Our mine survey group sends students into old galleries to map them and measure gas before anyone works there.
We want a small wheeled rover, with depth camera, lamp and two gas sensors, to go in first.

1. Five rovers a year. Parts should cost under 3,500 USD a rover, and there is no separate tooling budget.
2. One person carries it: at most 6.5 kg, 650 mm long, 320 mm wide with wheels straight, and 520 mm high.
3. It drives at 1 m/s or more on the level and climbs 30 degrees. One charge gives half an hour of mixed driving and an hour of instruments.
4. It passes over a 45 mm rock between its wheels, and keeps all four wheels down with one on an 80 mm block.
5. It turns round in a 2 m wide gallery without reversing.
6. Hitting a rock at full speed, or wedging a wheel under full drive, must not break it.
7. It carries our depth camera (90 x 25 x 25 mm, two M3 holes 45 mm apart behind) at least 290 mm up, our CO and NO2 sensors (20 mm round bodies) at least 380 mm up, our lamp (1/4-20 foot) and our computer (85 x 56 mm, holes 58 x 49 mm).
8. A clear flat top of 180 x 170 mm takes trial sensors up to 200 g.
9. It runs on our 7.4 V, 5 Ah hard-cased packs (138 x 47 x 25 mm), changed on site within five minutes.
10. Tyres and motors come from the 1/8 scale model trade.
11. A person beside it can cut the drive by hand. Lost commands stop it within one second.
12. Galleries are dusty but free of explosive gas and standing water.
13. The maker is a prototype workshop with machine tools, printers and a laser. Its usual suppliers mould, cast, forge, press, weld, sinter, cut gears, heat-treat, coat and make circuit boards.

---

**Decisions**

1. **What the slope asks.** I budget 5.5 kg, plus 0.2 kg of trial sensors. A 30° climb on 135 mm tyres then needs 5.7 x 9.81 x 0.5 x 0.0675 = 1.9 N m at the wheels, or 2.1 with a tenth for rolling. Grip must be at least tan 30° = 0.58 with every wheel driven, and any undriven wheel raises that, so all four drive.

2. **One motor, not four.** On rubble one wheel may have all the grip. Four wheel motors would each need the full 2.1 N m at 1 m/s, about 31 W, with four gearboxes and controllers. One brushed 550 motor with locked axles sends its torque to whichever wheel grips, and suits the cost aim. The ratio is 64/12 x 40/28 x 34/11 x 23/9 = 60.2. At 11,000 rpm, the motor's unloaded speed, that gives 183 rpm and 1.3 m/s. At 0.045 N m, with 0.9 for the gearbox and 0.9 for the axles, the wheels get 2.2 N m.

3. **Clearing rock.** Solid axles keep their height when the chassis sinks. A differential housing hung on the chassis would lose the 14 mm of bump travel, and 58 mm of clearance would become 44. Portal gears at the wheels lift the axle 12.8 mm above the wheel centre. The lowest points, the heads of the kingpin screws, then clear the floor by 52 mm. With plain axles they would need tyres of 2 x (45 + 28) = 146 mm. Portals also reduce speed last, so the half shafts carry 1.85 N m instead of 4.7 when one wheel wedges: 172 MPa of shear in the front ones' 3.8 mm necks, not 440. At full lock the joint also bends these by up to 1.85 x tan 43° = 1.7 N m. Together that makes 437 MPa, against 900 at yield for 42CrMo4 quenched and tempered, as they must be.

4. **A wheel that wedges.** The stalled motor could put 0.26 x 7.62 x 0.9 = 1.8 N m into the propshafts. A slipper clutch limits this. Six phenolic pegs rub at 13 mm radius under 54 N: 2 x 0.3 x 54 x 0.013 = 0.42 N m, or 0.60 at the gearbox output. With 1 mm of wear and a friction of 0.24 it still passes 0.44, above the 0.31 rated. One wheel can see 0.60 x 7.9 = 4.7 N m. The 2 mm spring pins in the 5 mm stub axles hold 2,820 N x 2.5 mm = 7.0 N m. The stub axles are 42CrMo4, quenched and tempered, because their pin holes are the tight spot: 4,700 / (π x 5³/16 - 2 x 5²/6) = 290 MPa of shear, where about 520 is yield.

5. **Four wheels on the floor.** One wheel on an 80 mm block twists the axles 20° against each other, about 10° each. The shocks stand 108 mm apart, so each moves 54 x sin 10.2° = 9.6 mm. I give 14 mm up and 14.5 down. Springs of 0.5 N/mm carry 8 N at ride height, so the unloaded one keeps 3 N, before the chassis's own lean is counted. The rear axle hangs on four links. The front has three and a lateral rod, almost as long (93 mm) and as steep as the 94 mm drag link, so that bumps hardly steer it.

6. **Turning in the gallery.** A 40° lock on a 360 mm wheelbase gives 360 / tan 40° = 430 mm at the rear axle's middle, and about 1.4 m between walls. Each front universal joint sits on its kingpin axis, inside a 12 x 18 bearing. The knuckles stop at 43°, before the joint's neck meets its cup at 45.5°. Dragging both front tyres round their kingpins takes about 0.8 x 28 N x 31 mm = 0.7 N m. The servo's continuous 0.7 N m becomes 0.7 x 29/22 = 0.9 at the knuckles straight ahead.

7. **A frame that steps over the axles.** Two unbroken 18 x 9 mm channels run the length, low in the middle and higher over both axles. Pressing them needs a tool that five rovers a year can't pay for. Welding them from straight lengths would soften 6061-T6 at the bends. Nylon rails would be some forty times less stiff. So they are milled from plate, and nylon crossmembers fill their channels.

8. **Gear cases without moulds.** Moulding would need a tool for each of about thirty nylon shapes. Laser-sintered PA12 needs none, and lets one piece combine housing, link lugs and ribs. Printed bearing seats aren't accurate enough, so the gear cases are printed with stock; their split faces, dowel holes and seats are then machined. Bearings are bonded in, except where they float or are trapped.

9. **Instruments above the rubble.** A lattice rack carries the camera at 329 mm. Two light masts hold the gas sensors at 435 mm, clear of motor and computer. The masts are filament-printed lying down, so the beads run along the post. The computer sits in a ventilated box between two ramps, with the lamp on top. Behind the rack, a 212 x 192 mm aluminium panel is the trial surface.

10. **Two supplies.** Motor and servo run on the 7.4 V pack. Computer, camera and lamp run on a 37 Wh power bank, so a stalling motor can't pull the computer's voltage down. A latching switch on the rack cuts motor and servo, and its second contact shorts the motor. An interface board commands neutral after 0.5 s of silence.

**Making**

- Sintered PA12: crossmembers, skid, bumper, bodywork, rack and boxes; with machined seats, the gear cases.
- Turned: shafts, links, shock bodies, rods and pistons, and wheels. Spur gears are also hobbed; the steel ones are case-hardened and ground.
- Laser-cut: motor plate, top panel and number plate.
- Bought: motor, servo, tyres, bevel sets, bearings, rod ends, fasteners, and the electronics except the interface board.
- Cables: 2.5 mm² for the motor circuit behind a 15 A fuse. Signal wires are tied to a tongue under the platform, and sensor leads lie in grooves behind the masts.

**Assembly and service**

1. Set crossmembers and skid between the rails, and screw the front and rear crossmembers; add the shock hoops. The skid's screws follow with links and floors, the tail crossmember's with the bed.
2. Build the gearbox, lower it onto the skid and screw it from below. Fit servo and fenders.
3. Fit propshafts, links, axles and shocks, then knuckles and steering.
4. Add bumper, floors, ramps, rack, platform and bed; then computer, board, lamp, camera and masts.
5. Fit the wheels, then the pack.

The pack comes out downward: pull its plug and undo two screws. A small cover on the gearbox gives access to the motor's screws and gear mesh.

**Check against the brief**

1. Cost: not costed. Printed nylon, milled rails, one motor and bought bevel sets serve it, but the parts list must be priced against the 3,500 USD before release.
2. Size: met, 565 x 280 x 456 mm, and 470 high at full droop. Mass: 5.5 kg by budget, to be weighed.
3. Speed: met, 1.3 m/s unloaded and 1.3 x (1 - 0.045/0.26) = 1.07 even at rated torque, more than the level asks. Climb: 2.2 N m against 2.1 by calculation, a thin margin, so to be tested. Driving: 5 Ah at about 9 A is 33 minutes of steady rated load; to be tested. Instruments: 37 Wh at about 20 W is 1.8 hours; to be tested.
4. Rock: met, 52 mm. Block: to be tested. Geometry takes 9.6 of 14 mm travel, but on such soft springs the chassis leans further and may reach a bump stop. That lean and the wheel loads are to be worked out first, and the springs stiffened if a wheel lifts.
5. Turning: 1.4 m by geometry. Locked axles scrub and push wide, so to be tested.
6. Wedged wheel: half shaft necks, stub axles and their pins hold by calculation; joint forks, gear teeth and nylon cases to be worked out and tested. Collision: to be tested. The bumper is narrower than the tyres, and a wheel hit at full speed brings the axle housing to an estimated 42 MPa of the nylon's 48. Across its layers the nylon has only about 42, so the housing must be printed with its tube along them, and needs a thicker wall if notches use up the rest.
7. Instruments: met; at full bump the camera is still at 315 mm and the sensors at 421.
8. Flat top: met, 184 x 192 mm between the screw heads.
9. Pack: fits. The five-minute change is to be tested.
10. Model-trade tyres and motor: met.
11. Hand stop: met, it cuts the drive. Lost commands: 0.5 s on the level, to be tested; missed on a 30° slope, where after either stop the rover creeps down at an estimated 0.08 m/s, towards anyone below it. Before release it needs a holding brake that grips without current; the model doesn't have one yet. Still to be worked out are its seat, as the motor's shaft has no free end; its grip, at least 1.9 / 60.2 = 0.032 N m at the motor, and a margin on top; its release, which both stops must cut; and its coil, which may draw 1 A at most beside the motor's 9 A, as 5 Ah lasts half an hour at 10 A.
12. Dust: gear cases are closed and bearings sealed, but motor and computer box breathe gallery air and cables have no glands. To be tested; the box's louvres may need a filter, which isn't in the model yet.

Trade-offs I accept: there are no wheel encoders; position comes from the camera. At full lock and full articulation together, the steering just touches its stop.

design.py (build123d, millimetres) builds the pieces and their assembly, and ends with product, the parts list, where each made piece names the folder of its shop programs. Its other words: bodies: what moves as one, the first standing still; joins: how the copies of a body hold; joints: a tree, each at 0 in the pose drawn; stops: copies that meet at the end of a range; loops: pins that close a linkage; couples: gears, screws, belts and cables; rolls: how it runs on the floor; springs: their two ends; cables: drawn only; order: each copy with the way it comes from, and how far; show: about six seconds of the product at work; along: threaded on before the wire is fixed; yearly: how many are made in a year; spec: the ratings, loads, sizes and flows of such a product; drives: what moves each axis; tools: tool points with their payload. Part 1 of 5:

FILE: design.py
"""Mine exploration rover: a 1/8 scale four-wheel-drive crawler on portal axles, with depth camera, lamp and two gas sensors.
+x is the rover's left, -y its front. Chassis pieces are drawn level; CHASSIS tips them onto the springs."""
from collections import defaultdict, namedtuple
from math import acos, atan2, cos, degrees, hypot, pi, radians, sin, tan

from build123d import *


# ---- stance
WHEELBASE, TRACK = 360, 230
TYRE_D, TYRE_W, LUG_ROWS = 135, 50, 24
PITCH, PITCH_ABOUT = 3, (0, 180, 110)  # nose down under the payload
STEERED, LOCK, STOP = 26, 40, 43  # to the right as drawn; the servo's end points; the knuckles' stops, which leave room for bump steer

# ---- screws that form their thread in nylon: pilot, clearance and head room by size
PILOT, CLEAR, SINK = {2.2: 1.7, 2.9: 2.3}, {2.2: 2.5, 2.9: 3.2}, {2.2: 4.8, 2.9: 6.2}
Screw = namedtuple("Screw", "at way d length")
X, Y, Z = Vector(1, 0, 0), Vector(0, 1, 0), Vector(0, 0, 1)
SIDES = (1, -1)
PIN_D, M2_CLEAR = 2, 2.2
BREAK, ROOT_R = 0.3, 1  # chamfer of turned ends and of the rails' edges; inside corners of what is quenched

# ---- gears: 64/12 x 40/28 x 34/11 x 23/9 = 60.2 to 1
Gear = namedtuple("Gear", "module teeth shift backlash")
MOTOR_PINION, SPUR = Gear(0.6, 12, 0.3, 0.03), Gear(0.6, 64, -0.3, 0.06)
SECOND_PINION, FINAL_GEAR = Gear(0.8, 28, 0, 0.04), Gear(0.8, 40, 0, 0.04)
BEVEL_PINION, BEVEL_RING, BEVEL_FACE = Gear(0.8, 11, 0.3, 0.08), Gear(0.8, 34, -0.3, 0.1), 4
PORTAL_PINION, PORTAL_GEAR = Gear(0.8, 9, 0.35, 0.02), Gear(0.8, 23, -0.35, 0.08)


def centres(a, b):
    return a.module * (a.teeth + b.teeth) / 2


def tip_d(gear):
    return gear.module * (gear.teeth + 2 + 2 * gear.shift)


# ---- sealed ball bearings: bore, outside, width
SHAFT_BEARING, TIP_BEARING, SOCKET_BEARING, SPOOL_BEARING, CUP_BEARING = (5, 11, 4), (4, 9, 4), (8, 12, 3.5), (10, 15, 4), (12, 18, 4)
SHAFT_D, TIGHT, BOND_GAP, FLOAT_GAP = 5, 0.005, 0.05, 0.02  # a seat is so much wider than a bonded bearing, or than one that floats
GROUND_PLAY, PUSH_D, SLIDE_D = 0.01, SHAFT_D - 0.02, SHAFT_D - 0.03  # off a ground journal; a turned shaft that is pushed in; one that slides at work
END_FLOAT = 0.2  # of a shaft whose bearings lie in two halves of a case
DOWEL_L, DOWEL_DEPTH, DOWEL_BOSS = 8, 4.5, (5.6, 6)  # two dowels, shut in by blind holes, locate the halves of every gear case

# ---- turned pieces: where each starts, then (diameter, where that step ends)
# universal joints and propshafts, measured from the joint's centre
BALL_D, NECK_D, NECK_END, JOINT_BAR = 7.9, 3.8, 9, 8
BARREL_D, BARREL_L, BARREL_BORE, BARREL_SEAT = 3.96, 6.6, 2.05, 4
BARREL = (-BARREL_L / 2, (BARREL_D, BARREL_L / 2))
FORK_W, FORK_SWING = 2.1, 46  # the neck meets the cup at 45.5 degrees
ROLLER_L = 11.8  # the pin of a front wheel joint, which lies inside a 12 mm bearing
CUP_D, CUP_MOUTH, CUP_BORE, CUP_TIP, CUP_FLARE = 12, -2.5, 8.1, 4.8, 1.2
CUP_BACK, CUP_PIN, CUP_GAP, SLEEVE_L = 14, 10, 0.5, 5
CUP = (CUP_MOUTH, (CUP_D, CUP_BACK - 1), (6.8, CUP_BACK))
SCREW_PIN_L, SCREW_PIN_THREAD, SCREW_PIN_HOLE = 11, 3, 2.05  # M3 screw pins go through cup and shaft, and are tightened with their shoulder on the shaft
JOINT_SHAFT_L, JOINT_SHAFT_PIN = 47, 41
JOINT_CORNERS, JOINT_SHAFT_TIP = 9.3, 7
TUBE_D, TUBE_BORE, TUBE_FROM, TUBE_L, TUBE_WEB = 13, 8.2, 22, 62, 1.5  # the bore is a hexagon, as the propshaft ends are
SQUARE, SQUARE_SOCKET, SQUARE_L, SOCKET_PILOT, SOCKET_MOUTH, SQUARE_TIP = 3.95, 4, 6, 4.1, 6, 3.4

# portals, measured outward from the kingpin
KINGPIN_X = 84
DROP = centres(PORTAL_PINION, PORTAL_GEAR)
AXLE_Z = TYRE_D / 2 + DROP
WHEEL_OUT = TRACK / 2 - KINGPIN_X
TEETH_FROM, TEETH_TO, PORTAL_SPLIT, PORTAL_END = 17, 24, 20, 30.5
INNER_SEAT, OUTER_SEAT, SOCKET_SEAT = 8.5, 25, 3
PINION_END = ((5.6, TEETH_FROM), (tip_d(PORTAL_PINION), TEETH_TO), (5.2, OUTER_SEAT - END_FLOAT), (TIP_BEARING[0] - GROUND_PLAY, OUTER_SEAT + TIP_BEARING[2]))
FRONT_PINION = (CUP_MOUTH, (CUP_D, 2), (13, 3), (CUP_D, 5.8), *PINION_END)
REAR_PINION = (0, (SOCKET_BEARING[0] + TIGHT, SOCKET_SEAT + SOCKET_BEARING[2]), (10.4, 8), *PINION_END)
PORTAL_WHEEL = (INNER_SEAT + SHAFT_BEARING[2], (8, TEETH_FROM + 0.3), (tip_d(PORTAL_GEAR), TEETH_TO), (7, OUTER_SEAT - END_FLOAT))
GEAR_PIN, HEX_PIN, HEX_AF, HEX_FROM, HEX_TO = 14.9, 35, 12, 31.5, 39  # the 12 mm wheel hex of model cars
HEX_BLANK = (OUTER_SEAT + SHAFT_BEARING[2] + END_FLOAT, (7, HEX_FROM), (14, HEX_TO))
STUB = (INNER_SEAT, (SHAFT_D - GROUND_PLAY, HEX_TO - 0.2), (4, 41), (3, 42.4), (4, 52.5))
CASE_WALL, CHAMBER_LOW, CHAMBER_TOP = 2.5, 10.3, 5.3
PORTAL_CIRCLE = 14
PORTAL_SCREWS = [Screw((PORTAL_SPLIT + 4, s * PORTAL_CIRCLE * sin(radians(a)), PORTAL_CIRCLE * cos(radians(a)) - DROP), -X, 2.2, 9.5) for a in (50, 100, 150) for s in SIDES]
PORTAL_DOWELS = [(PORTAL_SPLIT, s * PORTAL_CIRCLE * sin(radians(75)), PORTAL_CIRCLE * cos(radians(75)) - DROP) for s in SIDES]
KEEPER_R, KEEPER_WASHER = 12.4, (3.2, 9, 0.8)
KEEPER_SCREWS = [Screw((-CUP_BEARING[2] / 2 - KEEPER_WASHER[2], KEEPER_R * sin(radians(a)), KEEPER_R * cos(radians(a))), X, 2.9, 6.5) for a in (45, 225)]
KNUCKLE_HALF, EAR, EAR_GAP, BUSH_D, BUSH_L, BUSH_BORE = 20, 5, 0.3, 4.9, 5.6, 3
KINGPIN_BUSH = (0, (BUSH_D, BUSH_L))
ARM_L, ARM_LOW, ARM_T, ARM_HOLE = 29, 0.5, 7, 3.1
STOP_REACH, STOP_Z = (11.5, 17), (-4, 0)  # where the ears of a knuckle meet the pads of its fork

# axles: +y points to the gearbox
AXLE_TUBE, AXLE_BORE, BOWL_R, SPOOL_SEAT = 17, 9.5, 17, 13
BOWL, BOWL_BACK = ((BOWL_R, 12), (14.5, 22), (AXLE_TUBE / 2, 35)), ((19.5, 13), (16, 23), (AXLE_TUBE / 2, 35))  # radius and x
COVER_HALF, COVER_R, COVER_GAP = 23, 4, 0.3  # the notch for the cover has round corners
SPLIT_FLANGE, FLANGE_Y = ((33, 6, 0), (21, 17.5, 6), (10, 22.5, 6)), (-4, 7)  # with the snout's web it carries a blow on a wheel past the cover
SNOUT_WEB, SNOUT_WEB_T = ((31, 0), (31, 14), (6, 25.5)), 7
SPOOL_HALF, RING_BACK, RING_BORE, RING_SCREW_R = SPOOL_SEAT + SPOOL_BEARING[2], 8, 11, 7.7
SPOOL = (-SPOOL_HALF, (SPOOL_BEARING[0], -SPOOL_SEAT), (10.98, -10.5), (19.6, -RING_BACK), (10.98, SPOOL_SEAT), (SPOOL_BEARING[0], SPOOL_HALF))
SHAFT_FROM = SPOOL_HALF + 0.2 - SQUARE_L
FRONT_SHAFT_L, REAR_SHAFT_L, REAR_SHAFT_D = KINGPIN_X - SHAFT_FROM, KINGPIN_X + SQUARE_L - 0.2 - SHAFT_FROM, 6
PINION_SEATS, SNOUT_END = (15.5, 22), 26
AXLE_JOINT = SNOUT_END + CUP_GAP + CUP_BACK
SHIM, PINION_SHIM = (13, 16, 1), (5, 7, 0.4)  # picked in steps of 0.1: to set the bevels' backlash, and to leave the pinion 0.1 of float at most
SPOOL_LAND, SPOOL_RELIEF = SPOOL_HALF - 1, 0.9  # where the milled seats run out into a rounded relief, which keeps the shims, and its depth
AXLE_DOWELS = [(0, 0, s * 19.5) for s in SIDES]
COVER_SCREWS = [Screw((s * 14.5, FLANGE_Y[0], t * 13), Y, 2.2, 9.5) for s in SIDES for t in SIDES]

# wheels, measured outward from the tyre's middle
RIM_D, BEAD_D, RIM_HALF, BEAD_OUT, BEAD_IN, BEAD_SQUEEZE = 57, 50, 21, 18.5, 15.5, 0.5
SPOKES, SPOKE_BACK, SPOKE_FRONT, BEAD_SCREW_R = 6, 11, 17.5, 21.5
HUB_BACK, HEX_SEAT, NUT_SEAT, NUT_POCKET, HEX_SOCKET = 3.5, HEX_TO - WHEEL_OUT, 12, 13, 12.1
WHEEL_FACE = (HUB_BACK, (19, SPOKE_BACK), (BEAD_D, BEAD_OUT), (RIM_D, RIM_HALF))
FACE_BORES = (RIM_HALF, (52, 19.5), (48, SPOKE_FRONT), (NUT_POCKET, NUT_SEAT))
WHEEL_RIM = (-RIM_HALF, (RIM_D, -BEAD_OUT), (BEAD_D, SPOKE_BACK))
RIM_BORES = (-RIM_HALF, (46, 6), (39, SPOKE_BACK))
WINDOW, WINDOW_R = ((13.6, 0), (19.8, -5.4), (20.8, 0), (19.8, 5.4)), 2.3  # centres of a window's corners
SOCKET_RELIEF, SOCKET_RELIEF_R, STUD_CLEAR = 2, 6.1, 4.2
CAP_INSERT, TRAY_INSERT = (4, 4), (3, 6)  # brass inserts: thread and length

# links: length between balls, rod diameter
LOWER_LINK, UPPER_LINK, LATERAL_ROD, DRAG_LINK, TIE_ROD = (128, 6), (124, 5), (93, 5), (94, 5), (2 * KINGPIN_X, 6)
LINKS = {"Lower link": LOWER_LINK, "Upper link": UPPER_LINK, "Lateral rod": LATERAL_ROD, "Drag link": DRAG_LINK, "Tie rod": TIE_ROD}
EYE_BALL, EYE_W, ROD_END_L, STUD_L, STUD_RELIEF = 5.8, 7, 17, 9.5, (3, 1.4)
STEERING_BALL, STEERING_W, SHOCK_EYE_L, SHOCK_STUD_L = 6.8, 9, 13, 7  # the flanged steering balls tilt 30 degrees, the others 20
LUG_R, LUG_NEAR, LUG_FAR, LUG_GAP, LUG_LEAD = 4, 3, 6.5, EYE_W + 0.3, 0.6
AXLE_LOWER, AXLE_SHOCK, AXLE_UPPER, AXLE_LATERAL = (40, 18, -4), (54, 18, -4), (11, 9, 22), (-56, -7, 17.5)
LATERAL_Y, LATERAL_Z, LATERAL_BOSS = -16.5, 120, 1.5  # the lateral rod is about as long and as steep as the drag link: straight ahead, bump steer stays under 1.5 degrees

# shocks, measured from the top ball; filled to the brim with 100 cSt silicone oil and bled under a bladder, which yields to the rod's 0.36 cm3
SHOCK_L, BUMP, DROOP = 94, 14, 14.5  # one up and one down roll an axle 15 degrees
SPRING_D, SPRING_WIRE, SPRING_COILS, SPRING_TOP, SPRING_L, SPRING_FREE = 19, 1.3, 10.5, -23, 56, 72  # 0.5 N/mm, 8 N at ride height
SHOCK_THREAD, SHOCK_D, SHOCK_BORE, SHOCK_ROD_D, SEAL_POCKET = (12, 0.75), 14, 9, 4, 6.6
CAP_MOUTH, CAP_DEPTH, BORE_FLOOR, SEAL_FLOOR, SHOCK_END, SHOCK_BRIM = -27, 7.3, -55.5, -60.3, -61.5, -20.5
CAP_THREAD, ROD_CLEAR, AIR_ROOM = 6, 4.2, (9.5, -14.2)
SEAL_LEAD, SEAL_LEAD_ANGLE = 0.9, 20  # the O-rings' lead-in at the pocket's mouth, to ISO 3601-2, with its edges polished round
SEAL_MOUTH = SEAL_POCKET + 2 * SEAL_LEAD * tan(radians(SEAL_LEAD_ANGLE))
BLADDER_D, BLADDER_RIM, BLADDER_T = 11.2, 1, 0.4  # the cap squeezes its rim 20%
BUMP_STOP = (SHOCK_ROD_D, 10, 3)  # a rubber ring on the rod takes the last millimetre of bump
SHOCK_CAP = (CAP_MOUTH, (16, SPRING_TOP), (20, -21), (15, -SHOCK_EYE_L), (3, -SHOCK_EYE_L + 1.4), (4, -SHOCK_EYE_L + SHOCK_STUD_L))
SHOCK_BODY = (SHOCK_END, (SHOCK_D, CAP_MOUTH), (10.8, CAP_MOUTH + 1.5), (SHOCK_THREAD[0], -21.5), (11, SHOCK_BRIM))
SHOCK_GUIDE, GUIDE_BORE = (BORE_FLOOR - 1.5, (SEAL_POCKET - BOND_GAP, BORE_FLOOR), (8.6, BORE_FLOOR + 1)), 4.05  # goes in from above, so that the oil presses it onto its shoulder
SEAT_LOW, PISTON_LOW = SHOCK_EYE_L - SHOCK_L, SHOCK_GUIDE[2][1] + DROOP
SEAT_TOP = SHOCK_END - BUMP - BUMP_STOP[2] + 1
SPRING_SEAT = (SEAT_LOW, (20, SPRING_TOP - SPRING_L), (16, SEAT_TOP))
SHOCK_ROD = (SEAT_LOW - SHOCK_STUD_L, (SHOCK_ROD_D, SEAT_TOP), (3, SEAT_TOP + 1.4), (SHOCK_ROD_D, PISTON_LOW), (2.2, PISTON_LOW + 1.4), (3, PISTON_LOW + 4.5))
PISTON, PISTON_PORT, PISTON_PORT_R = (PISTON_LOW, (8.92, PISTON_LOW + 4.5)), 1, 3

# gearbox, measured from the case's front and the output shaft; a wall keeps the grease of the steel gears from spur and slipper
GEARBOX_AT, GEARBOX_L, GEARBOX_SPLIT, GEARBOX_WALL, DRY_DEPTH = (0, 160, 104), 40, 22, 2, 17
SPUR_Z = centres(SECOND_PINION, FINAL_GEAR)
MOTOR_Z = SPUR_Z + centres(MOTOR_PINION, SPUR)
GREASED, DRY = ((0, 17.5), (SPUR_Z, 13)), ((SPUR_Z, 20.3), (MOTOR_Z, 17.5))  # the chambers: height and radius
FRONT_SEAT, MIDDLE_SEAT, REAR_SEAT = 1.5, GEARBOX_SPLIT - SHAFT_BEARING[2], 34.5
MOTOR_SHAFT, MOTOR_FLAT, MOTOR_HOLES, MOTOR_BOSS = 3.175, 1.3, 25, 13  # 550 motor: two M3, and a flat for the pinion's set screw
MOTOR_L = 57
MOTOR_PLATE_T, MESH_SLOT, M3_CLEAR, M3_WASHER = 4, 0.6, 3.3, (3.2, 7, 0.5)  # the motor slides so far each way to set the mesh
PLATE_LOW, PLATE_HIGH = (19.5, 11.6), (19, 61)
MOTOR_PLATE = [(-PLATE_LOW[0], PLATE_LOW[1], 5), (*PLATE_LOW, 5), (*PLATE_HIGH, 5), (0, MOTOR_Z, 19.5), (-PLATE_HIGH[0], PLATE_HIGH[1], 5)]
MOTOR_SLOTS = ((-MOTOR_HOLES / 2, M3_CLEAR), (0, MOTOR_BOSS + 0.2), (MOTOR_HOLES / 2, M3_CLEAR))  # place and width
PINION_BLANK, PINION_SCREW = (4.8, (9, 9.6), (tip_d(MOTOR_PINION), 17)), 7.2  # from the motor's face
SPUR_BLANK, SPUR_BORE, SPUR_PLAY = (6.7, (tip_d(SPUR), 11.7)), 10, 0.1  # it lies between a shoulder and a circlip, 1 mm clear of the motor pinion's hub
CLIP_T, CLIP_GROOVE, CLIP_ROOM = 1, (9.6, 1.1), 17.5  # DIN 471 10 x 1, in a recess of the spur
CLIP_AT = 10.3
PADS, PAD_R, PAD_HOLE, SLIPPER_PAD, PAD_WEAR = 6, 13, 6.1, (6, (6, 13)), 1  # friction pegs go through the spur, which bears neither clamp nor rubbing
SLIPPER_D, SLIPPER_THREAD = 33, (SHAFT_D, 0.8)
SLIPPER_PLATE = (SLIPPER_PAD[1][1], (SLIPPER_D, 16.4), (6.8, MIDDLE_SEAT))
SLIPPER_FLATS, FLATS_FROM, SLIPPER_SLOT, SLIPPER_SLOT_R = 6.1, SLIPPER_PLATE[0] - PAD_WEAR, (6.2, 10.8, 2.4), 1.6  # the plate turns with the shaft
SPUR_SHAFT = (3, (SLIPPER_D, SLIPPER_PAD[0]), (14, SPUR_BLANK[0] - SPUR_PLAY), (SPUR_BORE - 0.05, 14.3), (SLIDE_D, 51), (3.8, 52.6), (SLIDE_D, 65))
# The spring, behind the case, presses the plate through the bearings' inner rings and the second pinion; the rear bearing floats.
# 54 N: 0.42 N m at a friction of 0.3, and still 0.31 N m with worn pads at 0.24
SLIPPER_COLLAR, SLIPPER_WASHER = (REAR_SEAT + SHAFT_BEARING[2], (6.4, 41), (10.5, 42), (7.2, 46)), (5.3, 10, 1)
COIL_D, COIL_WIRE, COIL_TURNS, COIL_L, COIL_FREE = 10, 1.2, 7, 14, 26.5  # 4.3 N/mm
HUB_PIN, HUB_TO, FACE_TO, PIN_SLOT = 25.3, 27.5, 34, (2.1, PAD_WEAR)  # the second pinion's pin has this width and travel in the shaft
SECOND_BLANK = (GEARBOX_SPLIT, (8, HUB_TO), (tip_d(SECOND_PINION), FACE_TO), (6.8, REAR_SEAT))
HUB_FROM = 23
FINAL_BLANK = (HUB_FROM, (10, HUB_TO), (tip_d(FINAL_GEAR), FACE_TO), (6.8, REAR_SEAT))
OUTPUT_SHAFT = (-9.5, (PUSH_D, FRONT_SEAT + SHAFT_BEARING[2] + END_FLOAT), (6.8, HUB_FROM), (PUSH_D, GEARBOX_L + 9.5))
OUTPUT_PINS = (CUP_PIN - CUP_BACK - CUP_GAP, GEARBOX_L + CUP_GAP + CUP_BACK - CUP_PIN)
CASE_SCREWS = [Screw((s * x, GEARBOX_SPLIT + 4.5, z), -Y, 2.2, 9.5) for x, z in ((21, -3.5), (11.8, 39)) for s in SIDES]
CASE_DOWELS = [(s * 18.3, GEARBOX_SPLIT, 13) for s in SIDES]
PLATE_SCREWS = [Screw((s * x, -MOTOR_PLATE_T, z), Y, 2.9, 13) for x, z in (PLATE_LOW, PLATE_HIGH) for s in SIDES]
HATCH, HATCH_T = (33, 9), 2  # the way to the motor's screws and the mesh
HATCH_SCREWS = [Screw((s * 7, GEARBOX_SPLIT + HATCH_T, MOTOR_Z + 9), -Y, 2.2, 6.5) for s in SIDES]

# ---- chassis
RAIL_X, RAIL_T, RAIL_H, RAIL_FLANGE, FLANGE_T, KINK_R = 39.5, 1.5, 18, 9, 2, 14
FRONT_Z, MIDDLE_Z, REAR_Z = 135, 109, 118
RAIL_RUNS = ((-70, 52, FRONT_Z), (100, 256, MIDDLE_Z), (290, 452, REAR_Z))  # the level lengths
WEB_X, CHANNEL_HALF, CHANNEL_X, DECK_UP = RAIL_X - RAIL_T, 7.3, 30, 10
SKID_Z, SKID_Y = (80, 84.5), (152, 208)
HOOP_UP, HOOP_Y = 43.8, {"front": 19, "rear": 344}
SERVO_AT, HORN_L, HORN_Z = (8, -44, 138), 22, (12.6, 16.6)
SERVO_CASE, SERVO_EARS, SERVO_HALF, SERVO_EAR_T, SERVO_PLAY = (-30.3, 10.1), (-37.35, 17.15), 10, 2.5, 0.3  # standard servo, measured from its output
SERVO_SHELF, SERVO_BOOT, SERVO_BOOT_Z = 7, (3, 6, 3), 19  # it drops in from above onto two shelves, so that its lead passes no wall
BUMPER_HALF, BUMPER_Y, BUMPER_Z, BUMPER_CREASE = 103, (-90, -75), (121, 142.5), 131
TENON_X, TENON_T, TENON_PLAY, BEAM_BACK, BEAM_TOP = (9, 27), 6.4, 0.2, -59, 143.7  # the bumper's tenons go through the front beam
PLATE_SIZE, PLATE_R, PLATE_Z, PLATE_PAD = (25, 13.5, 1), 1, 131.5, 2
PLATE_HOLES, PLATE_HOLE_D = [(s * 7.5, 4) for s in SIDES], 1.2
FENDER_X, FENDER_T, FENDER_STEP = 96, 2.2, (47, -27, 166)  # ahead of and above the step, the inner wall stands back
FENDER_LINE = ((-65, 176), (-48, 182), (-24, 185.5), (40, 185.5), (64, 179), (77, 158), (87, 114))
FLOOR_Z, STEP_X, STEP_Y, STEP_Z, FLOOR_SCREW_Y = (99, 101.5), (90, 104), (98, 250), (95, 111), (148, 200)
RAMP_Y, RAMP_FOOT, RAMP_TOP, RAMP_T = (125, 227), (101, 114), (47, 204), 5
RACK_Y, RACK_HALF, RACK_TOP, RACK_BEAM, RACK_BAR = (228, 241), 107, 267, 14, (190, 199)
SWITCH_AT = (95, 174)
BED_HALF, BED_Y, BED_Z, BED_SKIRT, BED_WALL, BED_LEG_Y = 112, (249, 458), (168, 171), 134, 2.5, (305, 442)
RISER_HALF, RISER_Y, RISER_TOP = 101, (324, 447), 185
PANEL_HALF, PANEL_Y, PANEL_T, PANEL_R = 106, (264, 456), 1.5, 3
PACK_SIZE, PACK_AT = (25, 138, 47), (-59.5, 169, FLOOR_Z[0])  # the pack goes up through the right floor on its tray
TRAY_T, TRAY_WALL, TRAY_PLAY, TRAY_LEAD, TRAY_SCREW_Y, STRAP_W = 2.5, 1.4, 0.3, 1.2, 76, 16
PACK_SOCKET, PACK_PLUG = (4, -58, 6), (8, 15.6, 8)  # x, y and depth in the pack's top; the keyed plug's body
CONTROLLER_AT, RECEIVER_AT, FUSE_AT, AMMETER_AT = (66, 107, 114), (62, 170), (-82, 114), (82, 174)
LEAD_CLIPS, LEAD_Z = (165, 225), 108  # along the right floor, in line with the fuse
CONVERTER_AT = (-7, -11, 151)

# ---- payload
CASE_HALF, CASE_Y, CASE_Z, DECK_T, WALL = 45, (119, 211), (198, 221), 2.5, 2
BOX_HALF, BOX_Y, BOX_TOP = 44, (120, 186), 246
COMPUTER_AT, COMPUTER_HOLES = (0, 123, 203), [(s * 24.5, y) for s in SIDES for y in (3.5, 61.5)]  # Raspberry Pi: holes 58 x 49
HEADER_AT, HEADER_PITCH, HEADER_WAYS, HEADER_PIN = (-24.5, 32.5, 4), 2.54, (2, 20), (0.64, 6)  # its 40-pin header
HEADER_PLUG, RIBBON_AT, RIBBON_PITCH = (6.1, 55.4, 10.5), (10.3, 12.7), 1.27  # an IDC socket, whose ribbon leaves sideways from ways 3 to 6
# The fan draws through louvres in the box's back and down a duct of the deck; the air leaves by the far wall and the sockets' opening: 0.4 l/s, 25 K at 12 W
FAN_D, FAN_Y, COOLER_TOP, DUCT_HALF, DUCT_WALL = 26, 36, 11, 14, 1.2
VENT_W, VENT_PITCH, INLETS, INLET_Z, OUTLETS, OUTLET_Z = 4, 6, 13, (227, 241), 11, (206, 218.5)
BOARD_AT, BOARD_SIZE, BOARD_HOLES = (0, 148, 227), (62, 44, 1.6), [(s * 27.5, y) for s in SIDES for y in (-7, 18.5)]
BOARD_HOLE_D = 2.7
PLUG_X, PLUG_PITCH, PLUG_Z = {"current": -19.5, "NO2": -10, "CO": -0.5, "servo": 8, "motor": 15.5, "radio": 24, "computer": 15, "lamp": -14}, 2, 231  # the last two face the rear
WIRE_GATE_X, WIRE_GATE_Z = (-23, 31), (228.3, 232.6)  # a notch in the box, closed from below by a tongue of the deck
LAMP_AT, LAMP_SIZE, LAMP_FOOT = (0, 177, BOX_TOP), (60, 27, 59), 4
CAMERA_AT, CAMERA_SIZE, CAMERA_HOLES = (0, 202, 328.5), (90, 25, 25), 45  # two M3 behind
BRACKET_T, BRACKET_LEG, BRACKET_ARM_Z = 3, (49, sum(RACK_Y) / 2), (277, 283)
MAST_X, MAST_Y, MAST_W, MAST_FOOT, MAST_SEAT = 67, 226, 15, 23, 1.5
HEAD_W, HEAD_Z, SENSOR_Z, SENSOR_D, SENSOR_L, SENSOR_SEAT = 33, (413, 453), 433, 23, 23, 20
LEAD_PLUG_AT, LEAD_PLUG = (-32, CASE_Y[0], 217), (18, 6, 7)  # parts the current sensor's lead
HEAD_R, HEAD_SEAM, MAST_CHAMFER, LAMP_SEAM, SEAM = 5, 9, 1.5, -3, (0.8, 0.3)  # a seam's width and depth
TIE_W, TIE_T, TIE_APART = 2.5, 1, 8
USB_TONGUE, USB_BODY = (8.3, 2.5, 6), (11, 6, 15)  # USB type C
USB_A_SHELL, USB_A_BODY, USB_A_AT = (12, 4.5, 11), (20, 8, 6.5), (-1, 87, 13.5)  # USB type A, angled, in the computer's upper socket
LOOM_X, LOOM_Y, LOOM_Z = (-6, 27), 123, (190, 192.5)  # the tongue that the board's wires are tied to
BANK_SIZE, BANK_Z, BANK_TIE_X = (146, 16, 68), 157, 55

# ---- screws of the chassis
SKID_SCREWS = [Screw((s * 19.5, GEARBOX_AT[1] + y, SKID_Z[0] + 2.5), Z, 2.9, 9.5) for s in SIDES for y in (10, 30)]
FENDER_SCREWS = {s: [Screw((s * (RAIL_X + FENDER_T), y, FRONT_Z), -s * X, 2.9, 9.5) for y in (-32, 42)] for s in SIDES}
RAIL_SCREWS = {s: [Screw((s * RAIL_X, y, z), -s * X, 2.9, 9.5) for y, z in ((-62, FRONT_Z), (HOOP_Y["rear"] + 6, REAR_Z))] for s in SIDES}
FLOOR_SCREWS = {s: [Screw((s * (RAIL_X + 2), y, MIDDLE_Z), -s * X, 2.9, 9.5) for y in FLOOR_SCREW_Y] for s in SIDES}
BED_SCREWS = {s: [Screw((s * (RAIL_X + 4), y, REAR_Z), -s * X, 2.9, 13) for y in BED_LEG_Y] for s in SIDES}
HOOP_SCREWS = [Screw((s * 24, t * 8.5, DECK_UP + 3), -Z, 2.9, 9.5) for s in SIDES for t in SIDES]
SERVO_SCREWS = [Screw((SERVO_AT[0] + x, SERVO_AT[1] + t * 5, SERVO_AT[2]), -Z, 2.9, 9.5) for x in (-34.85, 14.65) for t in SIDES]  # standard servo: 49.5 x 10
BUMPER_SCREWS = [Screw((s * x, -64.5, BEAM_TOP), -Z, 2.9, 16) for s in SIDES for x in (TENON_X[0] + 4.5, TENON_X[1] - 4.5)]
RAMP_SCREWS = {s: [Screw((s * 95, y, STEP_Z[1] - 3), Z, 2.9, 9.5) for y in (134, 219)] for s in SIDES}
RACK_SCREWS = {s: [Screw((s * 99.5, 234.5, STEP_Z[1] - 3), Z, 2.9, 13)] for s in SIDES}
PLATFORM_SCREWS = {s: [Screw((s * 35, y, CASE_Z[0] + 3), -Z, 2.9, 9.5) for y in (152, 192)] for s in SIDES}
BAR_SCREWS = [Screw((s * 16, RACK_Y[1] - 7, 194.5), -Y, 2.9, 13) for s in SIDES]
DECK_SCREWS = [Screw((s * 39, y, CASE_Z[1] + DECK_T), -Z, 2.2, 9.5) for s in SIDES for y in (124.5, 205)]
BOX_SCREWS = [Screw((s * 38, 153, CASE_Z[1] + DECK_T + 10), -Z, 2.9, 9.5) for s in SIDES]
COMPUTER_SCREWS = [Screw((x, COMPUTER_AT[1] + y, COMPUTER_AT[2] + 1.5), -Z, 2.2, 6.5) for x, y in COMPUTER_HOLES]
BOARD_SCREWS = [Screw((x, BOARD_AT[1] + y, BOARD_AT[2] + BOARD_SIZE[2]), -Z, 2.2, 6.5) for x, y in BOARD_HOLES]
BRACKET_SCREWS = [Screw((s * BRACKET_LEG[0], BRACKET_LEG[1], BRACKET_ARM_Z[1]), -Z, 2.9, 22) for s in SIDES]
PANEL_SCREWS = [Screw((s * (RISER_HALF - 6), y, RISER_TOP + PANEL_T), -Z, 2.9, 22) for s in SIDES for y in (RISER_Y[0] + 6, RISER_Y[1] - 6)]


# ---- frames, and the places that follow from the links' lengths
def point(frame, at):
    return (frame * Pos(*at)).position


def heading(frame, way):
    return point(frame, way) - frame.position


def along(at, way, across=None):
    """A place whose z axis runs along way, and whose x axis along across."""
    return Location(Plane(origin=at, x_dir=across, z_dir=way))


def root(error, low, high):
    """Where error() passes through nought."""
    for _ in range(40):
        middle = (low + high) / 2
        low, high = (middle, high) if error(low) * error(middle) > 0 else (low, middle)
    return middle


CHASSIS = Pos(*PITCH_ABOUT) * Rot(PITCH, 0, 0) * Pos(*PITCH_ABOUT).inverse()
GEARBOX = CHASSIS * Pos(*GEARBOX_AT)
SERVO = CHASSIS * Pos(*SERVO_AT) * Rot(180, 0, 0)
AXLES = {"front": Pos(0, 0, AXLE_Z), "rear": Pos(0, WHEELBASE, AXLE_Z) * Rot(0, 0, 180)}
FACING = {"front": 1, "rear": -1}
HOOPS = {"front": Pos(0, HOOP_Y["front"], FRONT_Z), "rear": Pos(0, HOOP_Y["rear"], REAR_Z)}


def on_axle(end, side, at):
    return point(AXLES[end], (at[0] * side * FACING[end], at[1], at[2]))


def skid_ball(end, at, x, z, link):
    y = root(lambda y: (point(CHASSIS, (x, y, z)) - on_axle(end, 1, at)).length - link[0], 100, 260)
    return x, round(y, 1), z


def portal_frame(end, side, steered=STEERED):
    return Pos(side * KINGPIN_X, AXLES[end].position.Y, AXLE_Z) * Rot(0, 0, 90 - 90 * side - (steered if end == "front" else 0))


def arm_ball(side, z, steered=STEERED):
    return point(portal_frame("front", side, steered), (0, -side * ARM_L, z))


def horn_frame(turn):
    return SERVO * Rot(0, 0, turn - 90)


def horn_turn(steered):
    return root(lambda turn: (point(horn_frame(turn), HORN_BALL) - arm_ball(-1, DRAG_Z, steered)).length - DRAG_LINK[0], -85, 85)


SKID_LOWER = {end: skid_ball(end, AXLE_LOWER, 22, 87, LOWER_LINK) for end in AXLES}
SKID_UPPER = {end: skid_ball(end, AXLE_UPPER, 26, MIDDLE_Z, UPPER_LINK) for end in AXLES}
UPPER_SIDES = {"front": (-1,), "rear": SIDES}
FRAME_LATERAL = (round(root(lambda x: (point(CHASSIS, (x, LATERAL_Y, LATERAL_Z)) - point(AXLES["front"], AXLE_LATERAL)).length - LATERAL_ROD[0], 0, 40), 1), LATERAL_Y, LATERAL_Z)
HORN_BALL, TIE_Z, DRAG_Z = (HORN_L, 0, HORN_Z[1] + STEERING_W / 2), ARM_LOW - STEERING_W / 2, ARM_LOW + ARM_T + STEERING_W / 2


def ball_screw(ball, way, near=LUG_NEAR, length=16):
    """The screw through a link's ball: its head bears on the near lug."""
    return Screw(tuple(Vector(ball) - way * (LUG_GAP / 2 + near)), way, 2.9, length)


def sided(at, side):
    return (at[0] * side, *at[1:])


AXLE_BOLTS = {s: ball_screw(sided(AXLE_SHOCK, s), -s * X, length=30) for s in SIDES}
AXLE_UPPER_BOLTS = {s: ball_screw(sided(AXLE_UPPER, s), -s * X) for s in SIDES}
AXLE_LATERAL_BOLT, FRAME_LATERAL_BOLT = (ball_screw(ball, Y, LUG_NEAR + LATERAL_BOSS, 19) for ball in (AXLE_LATERAL, FRAME_LATERAL))
SKID_LOWER_BOLTS = {(end, s): ball_screw(sided(SKID_LOWER[end], s), -s * X) for end in AXLES for s in SIDES}
SKID_UPPER_BOLTS = {(end, s): ball_screw(sided(SKID_UPPER[end], s), -s * X, RAIL_X - SKID_UPPER[end][0] - LUG_GAP / 2, 22) for end in AXLES for s in UPPER_SIDES[end]}
HOOP_BOLTS = {s: Screw((s * (AXLE_SHOCK[0] + EYE_W / 2), 0, HOOP_UP), -s * X, 2.9, 19) for s in SIDES}


def rail_holes(side):
    screws = [*FENDER_SCREWS[side], *RAIL_SCREWS[side], *FLOOR_SCREWS[side], *BED_SCREWS[side], *(bolt for (_, s), bolt in SKID_UPPER_BOLTS.items() if s == side)]
    return sorted(screw.at[1:] for screw in screws)


# ---- features, called inside a BuildPart
ADD, CUT, KEEP = Mode.ADD, Mode.SUBTRACT, Mode.INTERSECT
ON_FLOOR = (Align.CENTER, Align.CENTER, Align.MIN)


def shape(corners, r=0):
    """A sketch through corners, rounded by r; a third number rounds that corner by itself."""
    turning = sum(a[0] * b[1] - a[1] * b[0] for a, b in zip(corners, [*corners[1:], corners[0]]))
    with BuildSketch() as sketch:
        Polygon(*[c[:2] for c in (corners if turning > 0 else corners[::-1])], align=None)
        for c in corners:
            if radius := (c[2] if len(c) > 2 else r):
                fillet(sketch.vertices().sort_by_distance((c[0], c[1], 0))[0], radius)
    return sketch.sketch


def oblong(us, vs, r=0):
    return shape([(us[0], vs[0]), (us[1], vs[0]), (us[1], vs[1]), (us[0], vs[1])], r)


def belt_line(circles):
    """Where a belt round circles (u, v, r), listed anticlockwise, meets each, lies midway on it, and leaves it."""
    normals = [atan2(b[1] - a[1], b[0] - a[0]) - acos((a[2] - b[2]) / hypot(b[0] - a[0], b[1] - a[1])) for a, b in zip(circles, [*circles[1:], circles[0]])]
    turns = [(on, on + (off - on) % (2 * pi) / 2, off) for on, off in zip([normals[-1], *normals], normals)]
    return [[(u + r * cos(t), v + r * sin(t)) for t in angles] for (u, v, r), angles in zip(circles, turns)]


def belt(*circles):
    arcs = belt_line(circles)
    with BuildSketch() as sketch:
        with BuildLine():
            for arc, following in zip(arcs, [*arcs[1:], arcs[0]]):
                ThreePointArc(*arc)
                Line(arc[2], following[0])
        make_face()
    return sketch.sketch


def prism(sketch, axis, start, end, mode=ADD):
    """Extrudes a sketch along an axis. Its coordinates are (y, z), (x, z) or (x, y)."""
    low, high = sorted((start, end))
    plane = {"x": Plane.YZ.offset(low), "y": Plane.XZ.offset(-high), "z": Plane.XY.offset(low)}[axis]
    extrude([plane * face for face in sketch.faces()], high - low, dir=plane.z_dir, mode=mode)


def block(xs, ys, zs, mode=ADD, r=0):
    prism(oblong(xs, ys, r), "z", *zs, mode)


def lug(sketch, axis, face, back):
    """One cheek of a fork, with a lead-in round the face that the ball slides in on."""
    with BuildPart() as cheek:
        prism(sketch, axis, face, back)
        chamfer(cheek.faces().sort_by({"x": Axis.X, "y": Axis.Y}[axis])[-(face > back)].edges(), LUG_LEAD)
    add(cheek.part)


def lateral_fork(sketch, ball):
    """The cheeks stand back from the slanting rod, and a cone on each meets its ball."""
    for s, thick in ((-1, LUG_NEAR), (1, LUG_FAR)):
        face = ball[1] + s * (LUG_GAP / 2 + LATERAL_BOSS)
        prism(sketch, "y", face, face + s * thick)
        spin([(0, 0), (2.6, 0), (3.8, LATERAL_BOSS), (0, LATERAL_BOSS)], along(Vector(ball) + Y * s * LUG_GAP / 2, Y * s))


def peg(d, at, way, length, mode=ADD):
    with Locations(along(at, way)):
        Cylinder(d / 2, length, align=ON_FLOOR, mode=mode)


def bore(d, way, start, end, at=(0, 0, 0), mode=CUT):
    peg(d, Vector(at) + way * start, way, end - start, mode)


def cross_hole(z, d=PIN_D, way=X):
    bore(d, way, -12, 12, (0, 0, z))


def pilots(screws):
    for s in screws:
        peg(PILOT[s.d], s.at, s.way, s.length + 1, CUT)


def clearances(screws, grip=None, sink=0):
    for s in screws:
        peg(CLEAR[s.d], s.at, s.way, grip or s.length, CUT)
        if sink:
            peg(SINK[s.d], s.at, -s.way, sink, CUT)


def insert_hole(insert, at, way):
    d, length = insert
    peg(d + 0.95, at, way, length, CUT)
    peg(d + 0.4, at, way, length + 1, CUT)


def both(screws):
    return [*screws[1], *screws[-1]]


def spin(corners, place=Location(), mode=ADD):
    """Revolves corners (r, z) about the z axis of place."""
    revolve(place * (Plane.XZ * shape(corners)), Axis(place.position, heading(place, Z)), mode=mode)


def outline(steps):
    """The corners (r, z) of a stepped shaft, with both ends broken."""
    z, corners = steps[0], []
    for d, end in steps[1:]:
        corners += [(d / 2, z), (d / 2, end)]
        z = end
    (r0, z0), (r1, z1) = corners[0], corners[-1]
    return [(r0 - BREAK, z0), (r0, z0 + BREAK), *corners[1:-1], (r1, z1 - BREAK), (r1 - BREAK, z1)]


def turned(steps, rounded=()):
    """rounded: the places along z where the shoulder runs out in a radius."""
    corners = outline(steps)
    corners = [(r, z, ROOT_R) if z in rounded and r == min(a for a, b in corners if b == z) else (r, z) for r, z in corners]
    spin([(0, corners[0][1]), *corners, (0, corners[-1][1])])


def stepped_bore(steps):
    z = steps[0]
    for d, end in steps[1:]:
        bore(d, Z, *sorted((z, end)))
        z = end


def seat(d, way, mouth, floor, at=(0, 0, 0), gap=BOND_GAP):
    """A bearing's seat, with a lead-in at its mouth."""
    r, depth = (d + gap) / 2, abs(floor - mouth)
    spin([(0, 0), (r + BREAK, 0), (r, BREAK), (r, depth), (0, depth)], along(Vector(at) + way * mouth, way if floor > mouth else -way), CUT)


def dowel_bosses(places, way):
    """way points from the split face into this half."""
    for at in places:
        peg(DOWEL_BOSS[0], at, way, DOWEL_BOSS[1])
        seat(PIN_D, way, 0, DOWEL_DEPTH, at, gap=0)


def flank(gear, teeth, pressure=20):
    """Radius and half angle of a tooth from root to tip, on a wheel of so many teeth."""
    m, alpha = gear.module, radians(pressure)
    pitch = m * teeth / 2
    base, low, tip = pitch * cos(alpha), pitch + m * (gear.shift - 1.25), pitch + m * (gear.shift + 1)
    half = (m * (pi / 2 + 2 * gear.shift * tan(alpha)) - gear.backlash) / (2 * pitch) + tan(alpha) - alpha
    radii = [max(base, low) + (tip - max(base, low)) * k / 4 for k in range(5)]
    points = [(r, half - tan(acos(base / r)) + acos(base / r)) for r in radii]
    return [(low, points[0][1])] * (low < base - 0.01) + points


def toothed(gear):
    """The sketch of a spur gear, with a tooth on +x."""
    side, step = flank(gear, gear.teeth), 2 * pi / gear.teeth
    with BuildSketch() as sketch:
        with BuildLine():
            for k in range(gear.teeth):
                up, down, following = ([(r * cos(n * step + s * a), r * sin(n * step + s * a)) for r, a in side] for n, s in ((k, -1), (k, 1), (k + 1, -1)))
                for points in (up, down):
                    Spline(*points[-5:])
                    if len(points) > 5:
                        Line(*points[:2])
                Line(up[-1], down[-1])
                Line(down[0], following[0])
        make_face()
    return sketch.sketch


def teeth_of(gear, steps):
    """Where the teeth of a gear blank start and end."""
    ends = [steps[0], *(z for _, z in steps[1:])]
    return next((ends[k], z) for k, (d, z) in enumerate(steps[1:]) if d == tip_d(gear))


def cut_teeth(gear, steps):
    with BuildSketch() as gaps:
        Circle(tip_d(gear) / 2 + 1)
        add(toothed(gear), mode=CUT)
    prism(gaps.sketch, "z", *teeth_of(gear, steps), CUT)


# ---- gearbox
def gearbox_outline(chambers, grow=0):
    circles = [(0, z, r + grow) for z, r in chambers]
    return belt(*circles, *circles[-2:0:-1])


def gearbox_feet(start, end):
    for s in SIDES:
        block((s * 9, s * 23.5), (start, end), (SKID_Z[1] - GEARBOX_AT[2], -8))

def make_gearbox_front():
    with BuildPart() as case:
        prism(gearbox_outline((GREASED[0], *DRY), GEARBOX_WALL), "y", 0, GEARBOX_SPLIT)
        gearbox_feet(0, GEARBOX_SPLIT)
        for s in CASE_SCREWS:
            peg(6.4, (s.at[0], GEARBOX_SPLIT, s.at[2]), -Y, 9)
        for s in PLATE_SCREWS:
            peg(8, (s.at[0], 0, s.at[2]), Y, 13)
        prism(shape([(-15, 3), (15, 3), (15, -7), (7, -15), (-7, -15), (-15, -7)], 2), "y", 3, GEARBOX_SPLIT, CUT)
        dowel_bosses(CASE_DOWELS, -Y)
        for z in (0, SPUR_Z):
            bore(15, Y, 0, GEARBOX_SPLIT, (0, 0, z), ADD)
        prism(gearbox_outline(DRY), "y", 0, DRY_DEPTH, CUT)
        prism(stadium(*HATCH, MOTOR_Z), "y", DRY_DEPTH, GEARBOX_SPLIT, CUT)
        seat(SHAFT_BEARING[1], Y, GEARBOX_SPLIT, MIDDLE_SEAT, (0, 0, SPUR_Z))
        bore(8.6, Y, 0, GEARBOX_SPLIT, (0, 0, SPUR_Z))
        seat(SHAFT_BEARING[1], Y, GEARBOX_SPLIT, FRONT_SEAT)
        bore(8.6, Y, 0, FRONT_SEAT)
        pilots(CASE_SCREWS + PLATE_SCREWS + HATCH_SCREWS + [s._replace(at=Vector(s.at) - Vector(GEARBOX_AT)) for s in SKID_SCREWS])
    return case.part


def make_gearbox_rear():
    with BuildPart() as case:
        prism(gearbox_outline(GREASED, GEARBOX_WALL), "y", GEARBOX_SPLIT, REAR_SEAT + 2.5)
        prism(belt((0, 0, 8), (0, SPUR_Z, 8)), "y", REAR_SEAT, GEARBOX_L)
        gearbox_feet(GEARBOX_SPLIT, REAR_SEAT + 2.5)
        for s in CASE_SCREWS:
            peg(6.4, s.at, -Y, s.at[1] - GEARBOX_SPLIT)
        dowel_bosses(CASE_DOWELS, Y)
        prism(gearbox_outline(GREASED), "y", GEARBOX_SPLIT, REAR_SEAT, CUT)
        seat(SHAFT_BEARING[1], Y, REAR_SEAT, REAR_SEAT + SHAFT_BEARING[2])
        seat(SHAFT_BEARING[1], Y, REAR_SEAT, REAR_SEAT + SHAFT_BEARING[2] + END_FLOAT, (0, 0, SPUR_Z), FLOAT_GAP)
        for z in (0, SPUR_Z):
            bore(8.6, Y, REAR_SEAT, GEARBOX_L, (0, 0, z))
        clearances(CASE_SCREWS, sink=12)
        pilots([s._replace(at=Vector(s.at) - Vector(GEARBOX_AT)) for s in SKID_SCREWS])
    return case.part


def make_motor_plate():
    with BuildPart() as plate:  # it carries the motor and sheds its heat
        with BuildSketch():
            add(belt(*MOTOR_PLATE))
            for x, width in MOTOR_SLOTS:
                with Locations((x, MOTOR_Z)):
                    SlotCenterToCenter(2 * MESH_SLOT, width, rotation=90, mode=CUT)
            with Locations(*[s.at[::2] for s in PLATE_SCREWS]):
                Circle(CLEAR[2.9] / 2, mode=CUT)
        extrude(amount=MOTOR_PLATE_T)
    return plate.part


def make_pinion_cover():
    (width, high), (x, _, z) = HATCH, HATCH_SCREWS[0].at
    end = (width - high) / 2
    with BuildPart() as cover:
        prism(belt((-end, MOTOR_Z, 6.5), (end, MOTOR_Z, 6.5), (x, z, 4), (-x, z, 4)), "y", GEARBOX_SPLIT, GEARBOX_SPLIT + HATCH_T)
        lug(stadium(width - 0.5, high - 0.5, MOTOR_Z), "y", GEARBOX_SPLIT - 1.5, GEARBOX_SPLIT)
        clearances(HATCH_SCREWS)
    return cover.part


def gear_wheel(gear, steps, bore_d, pin=None):
    with BuildPart() as wheel:
        turned(steps, [steps[1][1]] if pin else [])
        cut_teeth(gear, steps)
        bore(bore_d, Z, steps[0], steps[-1][1])
        if pin:
            cross_hole(pin)
    return wheel.part


def make_motor_pinion():
    with BuildPart() as pinion:
        add(gear_wheel(MOTOR_PINION, PINION_BLANK, MOTOR_SHAFT))
        bore(3, X, 0, PINION_BLANK[1][0], (0, 0, PINION_SCREW))
    return pinion.part


def make_spur():
    with BuildPart() as spur:
        add(gear_wheel(SPUR, SPUR_BLANK, SPUR_BORE))
        bore(CLIP_ROOM, Z, CLIP_AT - SPUR_PLAY, SPUR_BLANK[1][1])
        with Locations((0, 0, SPUR_BLANK[1][1])), PolarLocations(PAD_R, PADS):
            Hole(PAD_HOLE / 2)
    return spur.part


def make_second_pinion():
    return gear_wheel(SECOND_PINION, SECOND_BLANK, SHAFT_D, HUB_PIN)


def make_final_gear():
    return gear_wheel(FINAL_GEAR, FINAL_BLANK, SHAFT_D, HUB_PIN)


def shaft(steps, pins=(), bore_d=0):
    with BuildPart() as piece:
        turned(steps)
        if bore_d:
            bore(bore_d, Z, steps[0], steps[-1][1])
        for z in pins:
            cross_hole(z)
    return piece.part


def make_spur_shaft():
    width, travel = PIN_SLOT
    with BuildPart() as spindle:
        turned(SPUR_SHAFT)
        revolve(Plane.XZ * oblong((CLIP_GROOVE[0] / 2, SPUR_BORE), (CLIP_AT, CLIP_AT + CLIP_GROOVE[1])), Axis.Z, mode=CUT)
        prism(belt((0, HUB_PIN - travel, width / 2), (0, HUB_PIN + travel / 2, width / 2)), "x", -SHAFT_D, SHAFT_D, CUT)
        for s in SIDES:
            block((s * SLIPPER_FLATS / 2, s * SLIPPER_FLATS), (-SHAFT_D, SHAFT_D), (FLATS_FROM, HUB_FROM), CUT)
    return spindle.part


def make_output_shaft():
    with BuildPart() as spindle:
        add(shaft(OUTPUT_SHAFT, [HUB_PIN]))
        for z in OUTPUT_PINS:
            cross_hole(z, SCREW_PIN_HOLE)
    return spindle.part


def make_slipper_plate():
    with BuildPart() as plate:
        add(shaft(SLIPPER_PLATE, bore_d=SHAFT_D))
        with BuildSketch(Plane.XY.offset(SLIPPER_PLATE[0])):
            RectangleRounded(*SLIPPER_SLOT[:2], SLIPPER_SLOT_R)
        extrude(amount=SLIPPER_SLOT[2], mode=CUT)
    return plate.part


def make_slipper_pad():
    return shaft(SLIPPER_PAD)


def make_slipper_collar():
    return shaft(SLIPPER_COLLAR, bore_d=SHAFT_D)


def make_slipper_spring():
    return make_washer(COIL_D - 2 * COIL_WIRE, COIL_D, COIL_L)


# ---- universal joints: a pin across the cup carries a barrel, on which the forked ball swings
def cup_bore():
    r = CUP_BORE / 2
    spin([(0, CUP_MOUTH), (r + CUP_FLARE, CUP_MOUTH), (r, CUP_MOUTH + CUP_FLARE), (r, CUP_TIP - r * tan(radians(31))), (0, CUP_TIP)], mode=CUT)
    cross_hole(0)


def make_joint_cup():
    with BuildPart() as cup:
        turned(CUP)
        cup_bore()
        bore(SHAFT_D, Z, 0, CUP_BACK)
        cross_hole(CUP_PIN, SCREW_PIN_HOLE)
        bore(3, X, 0, CUP_D, (0, 0, CUP_PIN))
    return cup.part


def make_joint_barrel():
    with BuildPart() as barrel:
        turned(BARREL)
        cross_hole(0, BARREL_BORE)
    return barrel.part


def fork_roof(reach):
    """The floor of the ball's slot (x, z): a roof that lets the pin swing."""
    apex = FORK_W / 2 / cos(radians(FORK_SWING))
    return [(-reach, apex + reach * tan(radians(FORK_SWING))), (0, apex), (reach, apex + reach * tan(radians(FORK_SWING)))]


def ball_shaft(length, across, tip):
    r, neck, bar = BALL_D / 2, NECK_D / 2, across / 2
    slope = r * cos(pi / 4)
    with BuildSketch(Plane.XZ) as section:
        with BuildLine():
            ThreePointArc((0, -r), (r, 0), (slope, slope))
            Polyline((slope, slope), (neck, 2 * slope - neck), (neck, NECK_END), (bar, NECK_END + bar - neck), (bar, length - bar + tip / 2), (tip / 2, length), (0, length), (0, -r))
        make_face()
    revolve(section.sketch, Axis.Z)
    cross_hole(0, BARREL_SEAT, Y)
    prism(shape([*fork_roof(r + 1), (r + 1, -r - 1), (-r - 1, -r - 1)]), "y", -FORK_W / 2, FORK_W / 2, CUT)


def square_end(start, end):
    with BuildSketch() as flats:
        Rectangle(2 * JOINT_BAR, 2 * JOINT_BAR)
        Rectangle(SQUARE, SQUARE, mode=CUT)
    prism(flats.sketch, "z", start, end, CUT)


def square_socket(start, end):
    block((-SQUARE_SOCKET / 2, SQUARE_SOCKET / 2), (-SQUARE_SOCKET / 2, SQUARE_SOCKET / 2), (start, end), CUT)
    spin([(0, 0), (SOCKET_MOUTH / 2, 0), (0, SOCKET_MOUTH / 2 * tan(radians(30)))], along((0, 0, start), Z if end > start else -Z), CUT)


def make_propshaft_end():
    with BuildPart() as end:
        ball_shaft(JOINT_SHAFT_L, JOINT_CORNERS, JOINT_SHAFT_TIP)
        prism(hexagon(JOINT_BAR), "z", -BALL_D, JOINT_SHAFT_L, KEEP)
        cross_hole(JOINT_SHAFT_PIN)
    return end.part


def propshaft_centres(end):
    y = GEARBOX_L / 2 - FACING[end] * (GEARBOX_L / 2 + CUP_GAP + CUP_BACK)
    return point(GEARBOX, (0, y, 0)), point(AXLES[end], (0, AXLE_JOINT, 0))


def make_propshaft_tube():
    end, mouth = TUBE_FROM + TUBE_L, TUBE_BORE / 2 + 0.9
    with BuildPart() as tube:  # one end is pinned in it, and the other slides
        turned((TUBE_FROM, (TUBE_D, end)))
        for z, floor, way in ((TUBE_FROM, JOINT_SHAFT_L, Z), (end, JOINT_SHAFT_L + TUBE_WEB, -Z)):
            prism(hexagon(TUBE_BORE), "z", z, floor, CUT)
            spin([(0, 0), (mouth, 0), (0, mouth)], along((0, 0, z), way), CUT)
        bore(4, Z, TUBE_FROM, end)
        cross_hole(JOINT_SHAFT_PIN)
    return tube.part


def make_front_half_shaft():
    with BuildPart() as half:
        ball_shaft(FRONT_SHAFT_L, JOINT_BAR, SQUARE_TIP)
        square_end(FRONT_SHAFT_L - SQUARE_L, FRONT_SHAFT_L)
    return half.part


def make_rear_half_shaft():
    with BuildPart() as half:
        Cylinder(REAR_SHAFT_D / 2, REAR_SHAFT_L, align=ON_FLOOR)
        chamfer(half.edges().filter_by(GeomType.CIRCLE), (REAR_SHAFT_D - SQUARE_TIP) / 2)
        square_end(0, SQUARE_L)
        square_end(REAR_SHAFT_L - SQUARE_L, REAR_SHAFT_L)
    return half.part


# ---- axles
def make_spool():
    with BuildPart() as spool:
        turned(SPOOL)
        bore(SOCKET_PILOT, Z, -SPOOL_HALF, SPOOL_HALF)
        for s in SIDES:
            square_socket(s * SPOOL_HALF, s * (SPOOL_HALF - SQUARE_L))
        with Locations((0, 0, -RING_BACK)), PolarLocations(RING_SCREW_R, 3):
            Hole(M2_CLEAR / 2, 2.5)
    return spool.part


def bevel_teeth(gear, mate, back, bore_d):
    """A straight bevel gear below its apex, with a tooth on +x."""
    cone, pitch = atan2(gear.teeth, mate.teeth), gear.module * gear.teeth / 2
    heel, up = Vector(pitch, 0, -pitch / tan(cone)), Vector(cos(cone), 0, sin(cone))
    toe = 1 - BEVEL_FACE / heel.length
    side = flank(gear, gear.teeth / cos(cone), 25)
    low = heel + up * (side[0][0] - pitch / cos(cone))
    spin([(bore_d / 2, back), (low.X, back), (low.X, low.Z), (low.X * toe, low.Z * toe), (bore_d / 2, low.Z * toe)])
    sections = []
    for size in (0.995, toe + 0.005):
        left, right = ([(heel + up * (r * cos(a) - pitch / cos(cone)) + Y * (s * r * sin(a))) * size for r, a in [(side[0][0] - 0.3, side[0][1]), *side[-5:]]] for s in SIDES)
        with BuildLine() as section:
            Spline(*left[1:])
            Spline(*right[1:])
            Polyline(left[1], left[0], right[0], right[1])
            Line(left[-1], right[-1])
        sections.append(section.wire())
    with PolarLocations(0, gear.teeth):
        add(Solid.make_loft(sections, ruled=True))


def make_ring_gear():
    with BuildPart() as ring:
        bevel_teeth(BEVEL_RING, BEVEL_PINION, -RING_BACK, RING_BORE)
        with PolarLocations(RING_SCREW_R, 3, 180 / BEVEL_RING.teeth):
            Hole(1, RING_BACK)
    return ring.part


def make_bevel_pinion():
    with BuildPart() as pinion:
        bevel_teeth(BEVEL_PINION, BEVEL_RING, 0.7 - PINION_SEATS[0], 0)
        turned((-SNOUT_END - CUP_GAP - 9, (PUSH_D, -PINION_SEATS[0]), (6.4, 1.2 - PINION_SEATS[0])))
        cross_hole(CUP_PIN - AXLE_JOINT, SCREW_PIN_HOLE)
    return pinion.part


def mirrored(half):
    """Corners (x, ...) and their mirror images, in order round the shape."""
    return [*half, *[(-x, *rest) for x, *rest in half[::-1]]]


def about_axle(half, mode=ADD):
    """Revolves corners (r, x) and their mirror images."""
    end = half[-1][1]
    spin([(0, -end), *[(r, -x, *rest) for r, x, *rest in half[::-1]], *half, (0, end)], along((0, 0, 0), X), mode)


def bowl():
    about_axle(BOWL)
    prism(shape([(s * x, s * z, r) for s in SIDES for x, z, r in mirrored(SPLIT_FLANGE)]), "y", *FLANGE_Y)
    for s in COVER_SCREWS:
        peg(6, s.at, s.way, 12)


def bowl_room():
    r, end = SPOOL_BEARING[1] / 2, SPOOL_HALF + SHIM[2]
    about_axle([(14.6, 9.5, 3), (10.5, SPOOL_SEAT), (r, SPOOL_SEAT), (r, SPOOL_LAND), (r + SPOOL_RELIEF, SPOOL_LAND + SPOOL_RELIEF),
                (r + SPOOL_RELIEF, end, r + SPOOL_RELIEF - SHIM[1] / 2), (AXLE_BORE / 2, end), (AXLE_BORE / 2, 70)], CUT)


def cover_notch(less, mode):
    prism(shape(mirrored([(COVER_HALF - less, -30), (COVER_HALF - less, 0, COVER_R)])), "z", -30, 30, mode)


def make_axle_cover():
    with BuildPart() as cover:
        bowl()
        for z in (-5, 5):
            prism(shape([(-10, 0), (10, 0), (10, -16), (7, -17.8), (-7, -17.8), (-10, -16)]), "z", z - 1, z + 1)  # rock ribs
        cover_notch(COVER_GAP, KEEP)
        dowel_bosses(AXLE_DOWELS, -Y)
        bowl_room()
        clearances(COVER_SCREWS, sink=15)
    return cover.part
